We need a ball screw with a flanged nut for the horizontal axes of our customers' small routers and handling machines. They want a bolt-in drive, and we'd make about 5,000 a year. The carriage housings have a 36 mm bore and take a size 20 flange to DIN 69051: 58 across, 44 over the flats, 10 thick, six 6.6 mm holes on a 47 circle. An M6 grease fitting comes in at the rim. The bearing shoulders stand 227 mm apart. The floating end has a 6002 bearing and a circlip on a 15 mm journal 13 long. The fixed end needs a 15 mm journal 40 long with an M15 x 1 locknut, then a 12 mm coupling seat 20 long. Separate rails carry side loads and stop the nut turning.

I want at least 160 mm of stroke, 12 m/min, and 2 kN of thrust either way for 300 km of travel. The motor tops out at 3,000 rpm and gives 2.2 N m continuous and 6 N m peak. A crash at peak torque mustn't spoil the screw. Keep backlash to 0.05 mm and lead error to 0.05 over 300 mm. The whole thing should weigh under 1 kg. It runs greased, at up to 60 °C, under the machine's covers, but dust and chips still get in. Whatever wears first against that dirt must be replaceable at a bench with hand tools.

We're a turning and grinding shop, remember: no thread rolls, and our grinder can't follow a helix. Aim for 60 euros to make, all in.

**Design reasoning**

**What the motor lets me choose**

The housing and supports fix the outside of this screw, and the size 20 nut pattern goes with a 20 mm shaft. The lead is mine to choose. A 4 mm lead reaches 12 m/min only at the motor's last 3,000 rpm. At 6 mm, 2 kN needs 2,000 × 6 / (2π × 0.9) = 2.1 N m at 90% efficiency, and seal drag uses up the rest of the 2.2. I take 5 mm: 12 m/min comes at 2,400 rpm, and the thrust costs 1.77 N m.

The crash case follows from the lead. With friction ignored, 6 N m pushes with 6,000 × 2π / 5 = 7.5 kN. The shaft's weakest section in its path is the core of the locknut's thread, 13.8 across: 7,500 / 149 = 50 MPa. Whirl is no concern. A 17.2 mm root over about 250 mm between bearings whirls near 50,000 rpm.

**Getting the balls back inside a 36 mm barrel**

Balls of 3.175 mm on a 20.4 mm circle leave 6.2 mm of steel between the nut's groove and its barrel. A return tube would have to be let into that wall together with its clamp and screws. A lengthwise return hole of 3.5 mm would leave 2.7 mm of steel to share between its two sides, and end caps would take the room I want for seals. So each turn of balls gets its own deflector, a plug in a round window that lifts the balls over the shaft's crest and drops them one lead back.

The window is 10.5 mm across. A ball finishes its sideways move 22 degrees from the middle, 4.4 mm from the window's centre, so the whole move happens inside the plug. The closed path is about 66.8 mm long. Twenty balls take 63.5 mm of it and leave roughly one ball of slack.

The life target sets the number of circuits. I estimate a dynamic rating of 8.5 kN for three, which a life test has to confirm. That gives (8.5 / 2)³ = 77 million turns, or 384 km at 2 kN. Two circuits would have about 6 kN and 135 km, so three it is.

Stepping the circuits by one plain turn would put the windows in line, only 5 mm apart, and they would run into each other. I step them by 495 degrees, which is 6.875 mm. The deflectors then sit at −15, 120 and 255 degrees, so the gaps in the load are spread round the nut. The groove left empty between the circuits, 135 degrees each time, and beyond the outer two is useful too, as each deflector has two lugs that rest there and stop the balls pushing it outward.

**Backlash without a second nut**

Two nuts preloaded against each other would remove the play. Each would carry the full thrust one way, so each needs three circuits. Even without a second flange the pair is 75 mm long, which leaves 152 mm of stroke, and its extra steel uses up most of the mass margin. I stay with one nut and a Gothic-arch groove, which carries thrust both ways.

Each flank has a 1.67 mm radius, with its centre offset so that the ball has about 0.010 mm of axial room at each of four flanks, or 0.04 mm in all. Choosing the balls' size class for each shaft and nut sets that figure, though not evenly along the groove, and a larger class reduces it.

**Hard grooves without rolls or a helix grinder**

The shaft is C45, turned from bright bar. The groove is chased on the lathe, induction hardened and polished, and the journals are ground. The 0.05 mm lead tolerance is what makes chasing reasonable. The groove's root is 17.2 mm and the journals are 15, so the tool runs out into free air at both ends. The ends stay soft for the locknut thread.

The nut is 16MnCr5, turned from a sawn billet. Its flats and grease port locate it while the groove is chased and the windows are cut, because these must keep step with each other. After case-hardening the groove is lapped, and the barrel and flange face are ground. The grease port, its duct and the lips that hold the clips stay outside the case. A 34 mm relief at the flange lets the wheel run out. In a crash the ring of steel there carries 7,500 / 470 = 16 MPa.

Milled steel deflectors would stand more heat, but at 15,000 a year a shaped channel in steel costs too much for a 60 euro screw. I mould them in acetal. The mould opens along the window, so the channel faces the core and needs no slide. The inner face stands 0.2 mm off the shaft's crest. A ball crossing there has 0.26 mm of play in height, so a plug that worked loose would rub on the crest before it pinched a ball.

**Dirt and grease**

Each end of the nut has a 30 mm pocket for a moulded nitrile wiper. Its lip follows the shaft's crest and groove with 0.1 mm of grip. A plain round lip would leave the groove open to chips. A peg in the pocket floor keeps the lip in step with the groove. Gluing the wiper in would rule out bench service, so an open hexagon of 0.8 mm stainless spring wire holds it, and a pick lifts that out.

Grease enters through the M6 port in the rim, between two bolt holes. A 2 mm duct slants 8 degrees away from the nearby wiper. A straight one would pass 0.5 mm under that wiper's pocket.

**Putting it together**

The only bought parts are the 60 bearing balls. The deflectors go into their windows from inside, then the balls are laid in grease, circuit by circuit, with the idle groove left empty. The wipers and clips follow. A transfer tube holds the balls until the shaft, short end first, pushes it out.

**Check against the brief**

- Interfaces: met. The barrel is 36, ground 0.02 under; flange, holes, port and shaft ends are to the sizes given.
- Stroke: met, 227 − 42.5 = 184.5 mm, with the whole nut on the groove at both ends.
- Speed: 2,400 rpm is within the motor's range. How the deflectors wear at that speed is to be tested.
- Torque: 1.77 N m plus an estimated 0.04 for each wiper makes 1.85. Met by calculation; efficiency and drag to be tested.
- Life: 384 km by estimate, to be tested.
- Crash: shaft and nut sections are lightly stressed. Denting of the tracks is to be tested.
- Backlash: 0.04 mm as drawn, with sorted balls. The 0.01 mm left must cover any change in the chased groove's width, so play has to be measured over the whole stroke before release.
- Lead error: to be tested, as it depends on the lathe and on movement in hardening.
- Mass: met, 845 g.
- 60 °C: acetal and nitrile are both good for 80 °C here, but the deflectors' hold isn't shown. From 20 to 60 °C the plug grows by about 0.04 mm more than its window, so it and its crush ribs can creep and sit loose once cold. Heat cycles must prove the fit, or the plug needs a catch.
- Dirt: to be tested. Bench service: met, with a pick for the clips and a tube for the balls.
- Cost: not costed. The single nut, moulded deflectors, standard balls and chased grooves all serve it, but the 60 euros stay open until every operation is priced.

I accept some weak spots. C45 only just reaches the 58 HRC that the rating assumes, so every batch needs a hardness check. Chasing leaves fine ridges that polishing and lapping must remove, and a nut that leaves the quench too oval to lap is scrap. The screw has no stops: run past the groove's end, the nut spills its balls, so the machine needs limit switches; I still have to ask you whether it has them. It also doesn't lock itself, which is acceptable on a horizontal axis only.

design.py (build123d, millimetres) builds the pieces and their assembly, and ends with product, the parts list, where each made piece names the folder of its shop programs. Its other words: bodies: what moves as one, the first standing still; joins: how the copies of a body hold; joints: a tree, each at 0 in the pose drawn; flexible: thin and springy; order: each copy with the way it comes from, and how far; show: about six seconds of the product at work; stands: false if it is held, hung or bolted down; mounted: what a wall, door or bench holds; comes_out: pulls right out; part_of: the larger machine; yearly: how many are made in a year; spec: the ratings, loads, sizes and flows of such a product; lead: screwed in along its way.

FILE: design.py
"""Ball screw 20 x 5 with a flanged nut: three ball circuits, each closed by a deflector in the nut's wall."""
from math import cos, pi, radians, sin, sqrt, tan

from build123d import *


# Ball track: one start, right hand, Gothic arch
lead = 5  # the shaft's groove is chased and polished, not rolled; the nut's is lapped after hardening, not ground
ball_d = 3.175  # play is set by choosing the balls' size class for each shaft and nut
track_r = 10.2  # circle of the balls' centres
arch_r = 1.67  # each flank's radius
arch_rise, arch_shift = 0.057, 0.046  # its centre's radial and axial offset: 0.04 of end play, contact at 48 degrees under thrust

# Screw shaft, z from the floating end
screw_d, screw_length = 20, 300
crest_chamfer, end_chamfer, small_chamfer = 0.3, 1, 0.5
journal_d, float_length, fixed_length = 15, 13, 40  # BF15 (bearing 6002) and BK15 supports
circlip_d, circlip_width, bearing_width = 14.3, 1.1, 9  # DIN 471 groove for a shaft of 15
lock_pitch, lock_length = 1, 13  # M15 x 1 for the BK15 locknut
seat_d, seat_length = 12, 20  # for the coupling
journal_fit = 0.005  # journals and seat are ground so much under size (h6)
undercut_d, undercut_width = 14.6, 1.1  # grinding relief at both shoulders
centre_d, pilot_d, pilot_depth = 4.25, 2, 4.5  # DIN 332 A centre holes
seat_z = screw_length - seat_length
shoulder_z = seat_z - fixed_length

# Nut body (barrel and flange to DIN 69051, size 20), z from the flange's seating face
barrel_d, barrel_length, barrel_chamfer = 36, 32.5, 0.8
barrel_fit = 0.02  # it is ground so much under size (g6)
flange_d, flange_flats, flange_t = 58, 44, 10
bolt_d, bolt_circle, bolt_angle = 6.6, 47, 45
neck_d, neck_width, neck_r = 34, 1.1, 0.4  # grinding relief in the barrel
recess_d, recess_slope = 40, 3  # its run-out in the flange's face, a shallow cone
recess_depth = (recess_d - neck_d) / 2 * tan(radians(recess_slope))
bore_d = 21.2
pocket_d, pocket_chamfer = 30, 0.3  # for the wipers
pocket_depth, pocket_r = 3.5, 0.6
clip_groove_d, clip_groove_width, clip_groove_in = 31.6, 0.9, 0.8  # the whole wire lies behind a square lip
port_d, port_angle = 6, bolt_angle / 2  # M6 x 1 grease port
port_thread, port_core, port_depth = 6, 5, 8
port_tip = flange_d / 2 - port_depth - port_core / 2 / tan(radians(59))
duct_d, duct_slope = 2, 8  # it slants away from the wiper, into the groove that leads to the balls
window_d, window_z, window_angle = 10.5, -20.75, -15  # the first deflector's window
circuits, circuit_step = 3, 495  # degrees along the helix
window_zs = [window_z + k * lead * circuit_step / 360 for k in range(circuits)]
ramp_d, ramp_neck, ramp_angle = 8, 3, 55  # a cone behind the window's edge leads the balls into the groove at each mouth
ramp_at = (7.9, 3.1, -2)  # the middle of that cone's base, with the window on +X

# Deflector, on +X of the screw's axis
plug_sunk = 0.3  # under the barrel's face, to clear the housing
plug_inner_r = 10.2  # a plug that worked loose would meet the crest before it pinched a ball
plug_grip = 0.04
plug_draft, draft = 0.5, 2  # the plug grips at the bore and tapers to a nose that enters freely
rib_r, rib_proud, rib_top, rib_angles = 0.6, 0.1, 16, (30, 105, 210, 285)  # crush ribs still grip the window if the plug comes out small
return_angle, lift_angle = 22, 27  # half the span in which a ball moves aside, and in which it rises
return_lift, channel_play = 1.5, 0.15
lug_r, lug_angle = 1.53, 26
lug_z = lead * (0.5 + lug_angle / 360)
balls_per_circuit = 20

# Wiper and its clip
wiper_t = pocket_depth - clip_groove_in - clip_groove_width  # it leaves the clip's groove free
wiper_grip, wiper_chamfer, rim_d = 0.3, 0.4, 24.5
lip_t, lip_d, lip_grip = 0.8, 22, 0.1  # drawn free: the lip presses on crest and groove all round
peg_d, peg_length, peg_r, peg_angle = 2, 1.2, 13.4, -70  # a peg in the pocket's floor sets and keeps the lip in step with the groove
peg_hole_depth = 1.5
wire_d, clip_sides, clip_bend_r, clip_angle = 0.8, 6, 2, 130
clip_gap = 7
clip_centre_r = (clip_groove_d - wire_d) / 2 - clip_bend_r
clip_side = 2 * clip_centre_r * sin(pi / clip_sides)
clip_apothem = clip_centre_r * cos(pi / clip_sides) + clip_bend_r

nut_z = 125  # the flange's seating face from the floating end


def radial(angle):
    return Vector(cos(radians(angle)), sin(radians(angle)), 0)


def corners_at(sketch, *places):
    return [sketch.vertices().sort_by_distance(place)[0] for place in places]


def helix_angle(z):
    """The direction of the shaft's crest at z of the nut."""
    return window_angle + 360 * (z - window_z) / lead


def on_helix(z):
    """The place at z of the nut for a piece that has the shaft's crest on its +X."""
    return Pos(0, 0, z) * Rot(0, 0, helix_angle(z))


def wiper_places():
    """The floors of the nut's two pockets, with Z pointing out."""
    return [on_helix(pocket_depth - barrel_length) * Rot(180, 0, 0), on_helix(flange_t - pocket_depth)]


def duct_plane():
    """At the tip of the grease port, with Z along the duct."""
    return Plane(radial(port_angle) * port_tip + (0, 0, flange_t / 2), z_dir=-radial(port_angle) - (0, 0, tan(radians(duct_slope))))


def flank(side, r):
    """Half the groove's width at radius r; side is -1 in the shaft and 1 in the nut."""
    return sqrt(arch_r**2 - (side * (r - track_r) + arch_rise) ** 2) - arch_shift


def ball_groove(side, land_r, edge_chamfer, turns, sunk=0):
    """The groove that opens onto the land at land_r; turn k starts on +X at z = (k + 0.5) x lead."""
    root_r = track_r + side * (sqrt(arch_r**2 - arch_shift**2) - arch_rise)
    edge_r = land_r + side * edge_chamfer
    half = flank(side, edge_r)
    mouth_r, mouth = land_r - side * 0.2, half + edge_chamfer + 0.2 * bool(edge_chamfer)
    starts = [(0, 0, (k + 0.5) * lead) for k in turns]
    with BuildPart() as groove:
        with BuildSketch(Plane.XZ.shift_origin(Vector(starts[0]) - (sunk, 0, 0))):
            with BuildLine():
                RadiusArc((root_r, 0), (edge_r, half), -side * arch_r)
                Polyline((edge_r, half), (mouth_r, mouth), (mouth_r, -mouth), (edge_r, -half))
                RadiusArc((edge_r, -half), (root_r, 0), -side * arch_r)
            make_face()
        sweep(path=Wire([Edge.make_helix(lead, lead, track_r, start) for start in starts]), is_frenet=True)
    return groove.part


def ball_centre(angle):
    """A ball's centre at an angle (-180 to 180) from its deflector, where it climbs the crest and goes one lead back."""
    part = max(-1, min(1, angle / return_angle))
    across = part * (2 - abs(part))
    r = track_r + return_lift * cos(pi / 2 * min(1, abs(angle) / lift_angle)) ** 2
    return radial(angle) * r + (0, 0, lead * (angle / 360 - across / 2))


def circuit_balls():
    """The centres of one circuit's balls, evenly spread round its closed path."""
    path = Polyline(*[ball_centre(angle) for angle in range(-180, 180)], close=True)
    return [path @ (k / balls_per_circuit) for k in range(balls_per_circuit)]


def make_screw_shaft():
    r, journal, seat = screw_d / 2, journal_d / 2, seat_d / 2
    cone = (centre_d - pilot_d) / 2 / tan(radians(30))
    with BuildPart() as shaft:
        with BuildSketch(Plane.XZ) as outline:
            for d, start, end in ((journal_d, 0, seat_z), (screw_d, float_length, shoulder_z), (seat_d, seat_z, screw_length)):
                with Locations((0, start)):
                    Rectangle(d / 2, end - start, align=Align.MIN)
            chamfer(corners_at(outline, (journal, 0), (r, float_length), (r, shoulder_z)), end_chamfer)
            chamfer(corners_at(outline, (journal, seat_z), (seat, screw_length)), small_chamfer)
            with Locations((circlip_d / 2, float_length - bearing_width - circlip_width)):
                Rectangle(1, circlip_width, align=Align.MIN, mode=Mode.SUBTRACT)
            with Locations((undercut_d / 2, float_length - undercut_width), (undercut_d / 2, shoulder_z)):
                Rectangle(1, undercut_width, align=Align.MIN, mode=Mode.SUBTRACT)
            for z, way in ((0, 1), (screw_length, -1)):
                centre_hole = [(0, 0), (centre_d / 2, 0), (pilot_d / 2, cone), (pilot_d / 2, pilot_depth - 0.6), (0, pilot_depth)]
                Polygon(*[(x, z + way * deep) for x, deep in centre_hole][::way], align=None, mode=Mode.SUBTRACT)
        revolve(axis=Axis.Z)
        add(ball_groove(-1, r, crest_chamfer, range(float_length // lead - 1, shoulder_z // lead + 1)), mode=Mode.SUBTRACT)
    return shaft.part


def make_nut_body():
    bore, pocket = bore_d / 2, pocket_d / 2
    with BuildPart() as nut:
        with BuildSketch(Plane.XZ) as outline:
            Polygon((bore, -barrel_length + pocket_depth), (pocket, -barrel_length + pocket_depth), (pocket, -barrel_length),
                    (barrel_d / 2, -barrel_length), (barrel_d / 2, -neck_width), (neck_d / 2, -neck_width), (neck_d / 2, recess_depth),
                    (recess_d / 2, 0), (flange_d / 2, 0), (flange_d / 2, flange_t),
                    (pocket, flange_t), (pocket, flange_t - pocket_depth), (bore, flange_t - pocket_depth), align=None)
            chamfer(corners_at(outline, (barrel_d / 2, -barrel_length)), barrel_chamfer)
            chamfer(corners_at(outline, (flange_d / 2, 0), (flange_d / 2, flange_t)), small_chamfer)
            chamfer(corners_at(outline, (pocket, -barrel_length), (pocket, flange_t)), pocket_chamfer)
            fillet(corners_at(outline, (neck_d / 2, recess_depth)), neck_r)
            fillet(corners_at(outline, (pocket, -barrel_length + pocket_depth), (pocket, flange_t - pocket_depth)), pocket_r)
            with Locations((0, -barrel_length + clip_groove_in), (0, flange_t - clip_groove_in - clip_groove_width)):
                Rectangle(clip_groove_d / 2, clip_groove_width, align=Align.MIN, mode=Mode.SUBTRACT)
        revolve(axis=Axis.Z)
        with BuildSketch():
            with GridLocations(0, flange_flats + flange_t, 1, 2):
                Rectangle(flange_d, flange_t)
            for side in (0, 180):
                with PolarLocations(bolt_circle / 2, 3, side - bolt_angle, 3 * bolt_angle):
                    Circle(bolt_d / 2)
        extrude(amount=flange_t, mode=Mode.SUBTRACT)
        with Locations(on_helix(window_z)):
            add(ball_groove(1, bore, 0, range(-3, 6)), mode=Mode.SUBTRACT)
        for z in window_zs:
            with BuildSketch(Plane((0, 0, z), z_dir=radial(helix_angle(z)))):
                Circle(window_d / 2)
            extrude(amount=barrel_d, mode=Mode.SUBTRACT)
            with Locations(*[on_helix(z) * Rot(mouth, 0, 0) * Pos(ramp_at) * Rot(0, 90, 0) for mouth in (0, 180)]):
                Cone(ramp_d / 2, ramp_neck / 2, (ramp_d - ramp_neck) / 2 * tan(radians(ramp_angle)), align=None, mode=Mode.SUBTRACT)
        with Locations(*[place * Pos(radial(peg_angle) * peg_r) for place in wiper_places()]):
            Hole(peg_d / 2, peg_hole_depth)
        with BuildSketch(Plane((0, 0, flange_t / 2), x_dir=radial(port_angle), z_dir=(0, 0, 1))):
            rim, floor = flange_d / 2, flange_d / 2 - port_depth
            Polygon((port_tip, 0), (rim, 0), (rim, port_d / 2), (rim - port_thread, port_d / 2), (rim - port_thread, port_core / 2), (floor, port_core / 2), align=None)
        revolve(axis=Axis((0, 0, flange_t / 2), radial(port_angle)), mode=Mode.SUBTRACT)
        with BuildSketch(duct_plane().offset(-duct_d)):
            Circle(duct_d / 2)
        extrude(amount=port_tip - bore + 2 * duct_d, mode=Mode.SUBTRACT)
    return nut.part


def return_channel():
    """The S-shaped channel: the room that a ball with its play sweeps, open toward the shaft."""
    r, leg = ball_d / 2 + channel_play, 2
    with BuildPart() as channel:
        for angle in range(-42, 43, 3):
            way = ball_centre(angle + 1) - ball_centre(angle - 1)
            with BuildSketch(Plane(ball_centre(angle), x_dir=way.cross(Vector(0, -way.Z, way.Y)), z_dir=way)):
                with BuildLine():
                    arch = CenterArc((0, 0), r, draft - 90, 180 - 2 * draft)
                    foot = r + leg * tan(radians(draft))
                    Polyline(arch @ 1, (-leg, foot), (-leg, -foot), arch @ 0)
                make_face()
        loft()
    return channel.part


def deflector_blank():
    """The plug with its ribs and its two lugs, which rest in the idle groove of the nut, before its inner face is hollowed."""
    with BuildPart() as blank:
        with BuildSketch(Plane.YZ):
            Circle((window_d + plug_grip) / 2 + bore_d / 2 * tan(radians(plug_draft)))
        extrude(amount=barrel_d, taper=plug_draft)
        for angle in rib_angles:
            at = Vector(0, window_d / 2 + rib_proud - rib_r, 0).rotate(Axis.X, angle)
            with BuildSketch(Plane(at)):
                Polygon((0, 0), (rib_top, 0), (rib_top, rib_r / 2), (rib_top - 1, rib_r), (0, rib_r), align=None)
            revolve(axis=Axis(at, (1, 0, 0)))
        Cylinder(barrel_d / 2 - plug_sunk, 2 * window_d, mode=Mode.INTERSECT)
        for way in (1, -1):
            at = radial(way * lug_angle) * track_r + (0, 0, way * lug_z)
            with BuildSketch(Plane(at)):
                with BuildLine():
                    dome = CenterArc((0, 0), lug_r, 0, 90 - draft)
                    Polyline(dome @ 1, (-2, lug_r + 2 * tan(radians(draft))), (-2, 0), dome @ 0)
                make_face()
            revolve(axis=Axis(at, (1, 0, 0)))
    return blank.part


def make_deflector():
    with BuildPart() as deflector:
        add(deflector_blank())
        Cylinder(plug_inner_r, 2 * window_d, rotation=(0, 0, 180), mode=Mode.SUBTRACT)
        add(return_channel(), mode=Mode.SUBTRACT)
    return deflector.part


def make_wiper():
    """A rubber ring, seated on z = 0, whose thin lip has the shaft's own section."""
    rim = (pocket_d + wiper_grip) / 2
    with BuildPart() as opening:
        Cylinder(screw_d / 2 - lip_grip, 2 * lead, rotation=(0, 0, 90))
        add(ball_groove(-1, screw_d / 2, crest_chamfer, range(-2, 2), lip_grip), mode=Mode.SUBTRACT)
    with BuildPart() as wiper:
        with BuildSketch(Plane.XZ) as outline:
            Polygon((rim_d / 2, 0), (rim, 0), (rim, wiper_t), (0, wiper_t), (0, wiper_t - lip_t), (lip_d / 2, wiper_t - lip_t), align=None)
            chamfer(corners_at(outline, (rim, 0)), wiper_chamfer)
        revolve(axis=Axis.Z)
        add(opening.part, mode=Mode.SUBTRACT)
        with BuildSketch(), PolarLocations(peg_r, 1, peg_angle):
            Circle(peg_d / 2)
        extrude(amount=-peg_length, taper=draft)
    return wiper.part


def make_wiper_clip():
    """A hexagon of spring wire, open in the middle of the side on +X."""
    corners = [Vector(clip_apothem / cos(pi / clip_sides), 0).rotate(Axis.Z, (k + 0.5) * 360 / clip_sides) for k in range(clip_sides)]
    with BuildPart() as clip:
        with BuildLine() as wire:
            FilletPolyline((clip_apothem, clip_gap / 2), *corners, (clip_apothem, -clip_gap / 2), radius=clip_bend_r)
        with BuildSketch(Plane((clip_apothem, clip_gap / 2, 0), z_dir=(0, 1, 0))):
            Circle(wire_d / 2)
        sweep(path=wire.line)
    return clip.part


def make_ball():
    with BuildPart() as ball:
        Sphere(ball_d / 2)
    return ball.part


height = flange_flats / 2
nut_place = Pos(0, 0, height) * Rot(-90, 0, 0)  # the screw lies along Y, drive end at the back
clip_in = clip_groove_in + wire_d / 2
clip_zs = (-barrel_length + clip_in, flange_t - clip_in)
ball_centres = [(on_helix(z) * Pos(c)).position for z in window_zs for c in circuit_balls()]

if __name__ == "__main__":
    deflector, ball, wiper, clip = make_deflector(), make_ball(), make_wiper(), make_wiper_clip()
    assembly = Compound(children=[
        nut_place * on_helix(-nut_z) * make_screw_shaft(),  # Screw shaft-1
        nut_place * make_nut_body(),  # Nut body-1
        *[nut_place * on_helix(z) * deflector for z in window_zs],  # Deflector
        *[nut_place * Pos(c) * ball for c in ball_centres],  # Ball
        *[nut_place * place * wiper for place in wiper_places()],  # Wiper
        *[nut_place * Pos(0, 0, z) * Rot(0, 0, clip_angle) * clip for z in clip_zs],  # Wiper clip
    ])

travel = [float_length + barrel_length - nut_z, shoulder_z - flange_t - nut_z]
balls = [f"Ball-{n + 1}" for n in range(len(ball_centres))]
deflectors = [f"Deflector-{n + 1}" for n in range(circuits)]
ends = (("1", -1), ("2", 1))
rated_load, efficiency = 8500, 0.9  # dynamic rating in N


def way_out(at, depth):
    """From a place in the nut's wall toward the axis, then out along the bore."""
    return [list(Vector(-at.X, 0, at.Y).normalized() * depth), [0, flange_t + window_d - at.Z, 0]]


product = {
    "name": "Ball screw 20 x 5 with flanged nut",
    "yearly": 5000,
    "part_of": "linear axis of a machine tool",
    "stands": False,
    "pieces": {
        "Screw shaft": {"folder": "screw_shaft", "material": "steel C45", "finish": "polished steel"},
        "Nut body": {"folder": "nut_body", "material": "case-hardening steel 16MnCr5", "finish": "ground steel"},
        "Deflector": {"folder": "deflector", "material": "acetal (POM)", "finish": "#f8732f plastic"},
        "Wiper": {"folder": "wiper", "material": "rubber NBR", "finish": "black rubber"},
        "Wiper clip": {"folder": "wiper_clip", "material": "stainless spring steel 301", "finish": "stainless steel", "flexible": True},
        "Ball": {"bought": f"BALL {ball_d}"},
    },
    "mounted": ["Screw shaft-1"],  # it turns in the machine's two bearing supports
    "bodies": {"screw": ["Screw shaft-1"], "nut": ["Nut body-1", *deflectors, *balls, "Wiper-1", "Wiper-2", "Wiper clip-1", "Wiper clip-2"]},
    "joins": [*([d, "Nut body-1", "press"] for d in deflectors),  # the lugs take the balls' outward push
              *([f"Wiper-{n}", "Nut body-1", "press"] for n, _ in ends),
              *([f"Wiper clip-{n}", "Nut body-1", "snap"] for n, _ in ends)],
    # There are no stops and no self-locking: the range is the groove's length less the nut's.
    "joints": [{"name": "travel", "type": "screw", "on": "screw", "moves": "nut", "at": [0, 0, height], "axis": [0, 1, 0], "pitch": lead,
                "range": [360 * mm / lead for mm in travel], "comes_out": True}],
    "order": [
        {"put": ["Nut body-1"]},
        *({"put": [d], "path": way_out(radial(helix_angle(z)) + (0, 0, z), 12)} for d, z in zip(deflectors, window_zs)),
        # Grease and a transfer tube keep the balls in until the shaft pushes the tube out
        *({"put": [b], "path": way_out(c, 6)} for b, c in zip(balls, ball_centres)),
        *({"put": [f"{piece}-{n}"], "from": [0, way, 0], "travel": 10} for piece in ("Wiper", "Wiper clip") for n, way in ends),
        {"put": ["Screw shaft-1"], "from": [0, 1, 0], "travel": nut_z + flange_t + lead, "lead": lead, "at": [0, 0, height]},
    ],
    "show": [{"move": {"travel": 360 * turns}, "seconds": seconds} for turns, seconds in ((-9, 2), (10, 4), (0, 2))],
    "spec": {
        "size": [flange_d, screw_length, flange_flats],
        "grams": 845,
        "mates": [["Nut body-1", "ball nut 20", [0, 0, height], [0, -1, 0]], ["Nut body-1", "M6"],
                  ["Screw shaft-1", "screw end 15"], ["Screw shaft-1", "shaft seat 6002"]],
        "loads": [{"on": "Nut body-1", "newtons": rated_load, "way": [0, 1, 0]},
                  {"joint": "travel", "newton_metres": round(rated_load * lead / (2000 * pi * efficiency), 1)}],
    },
}
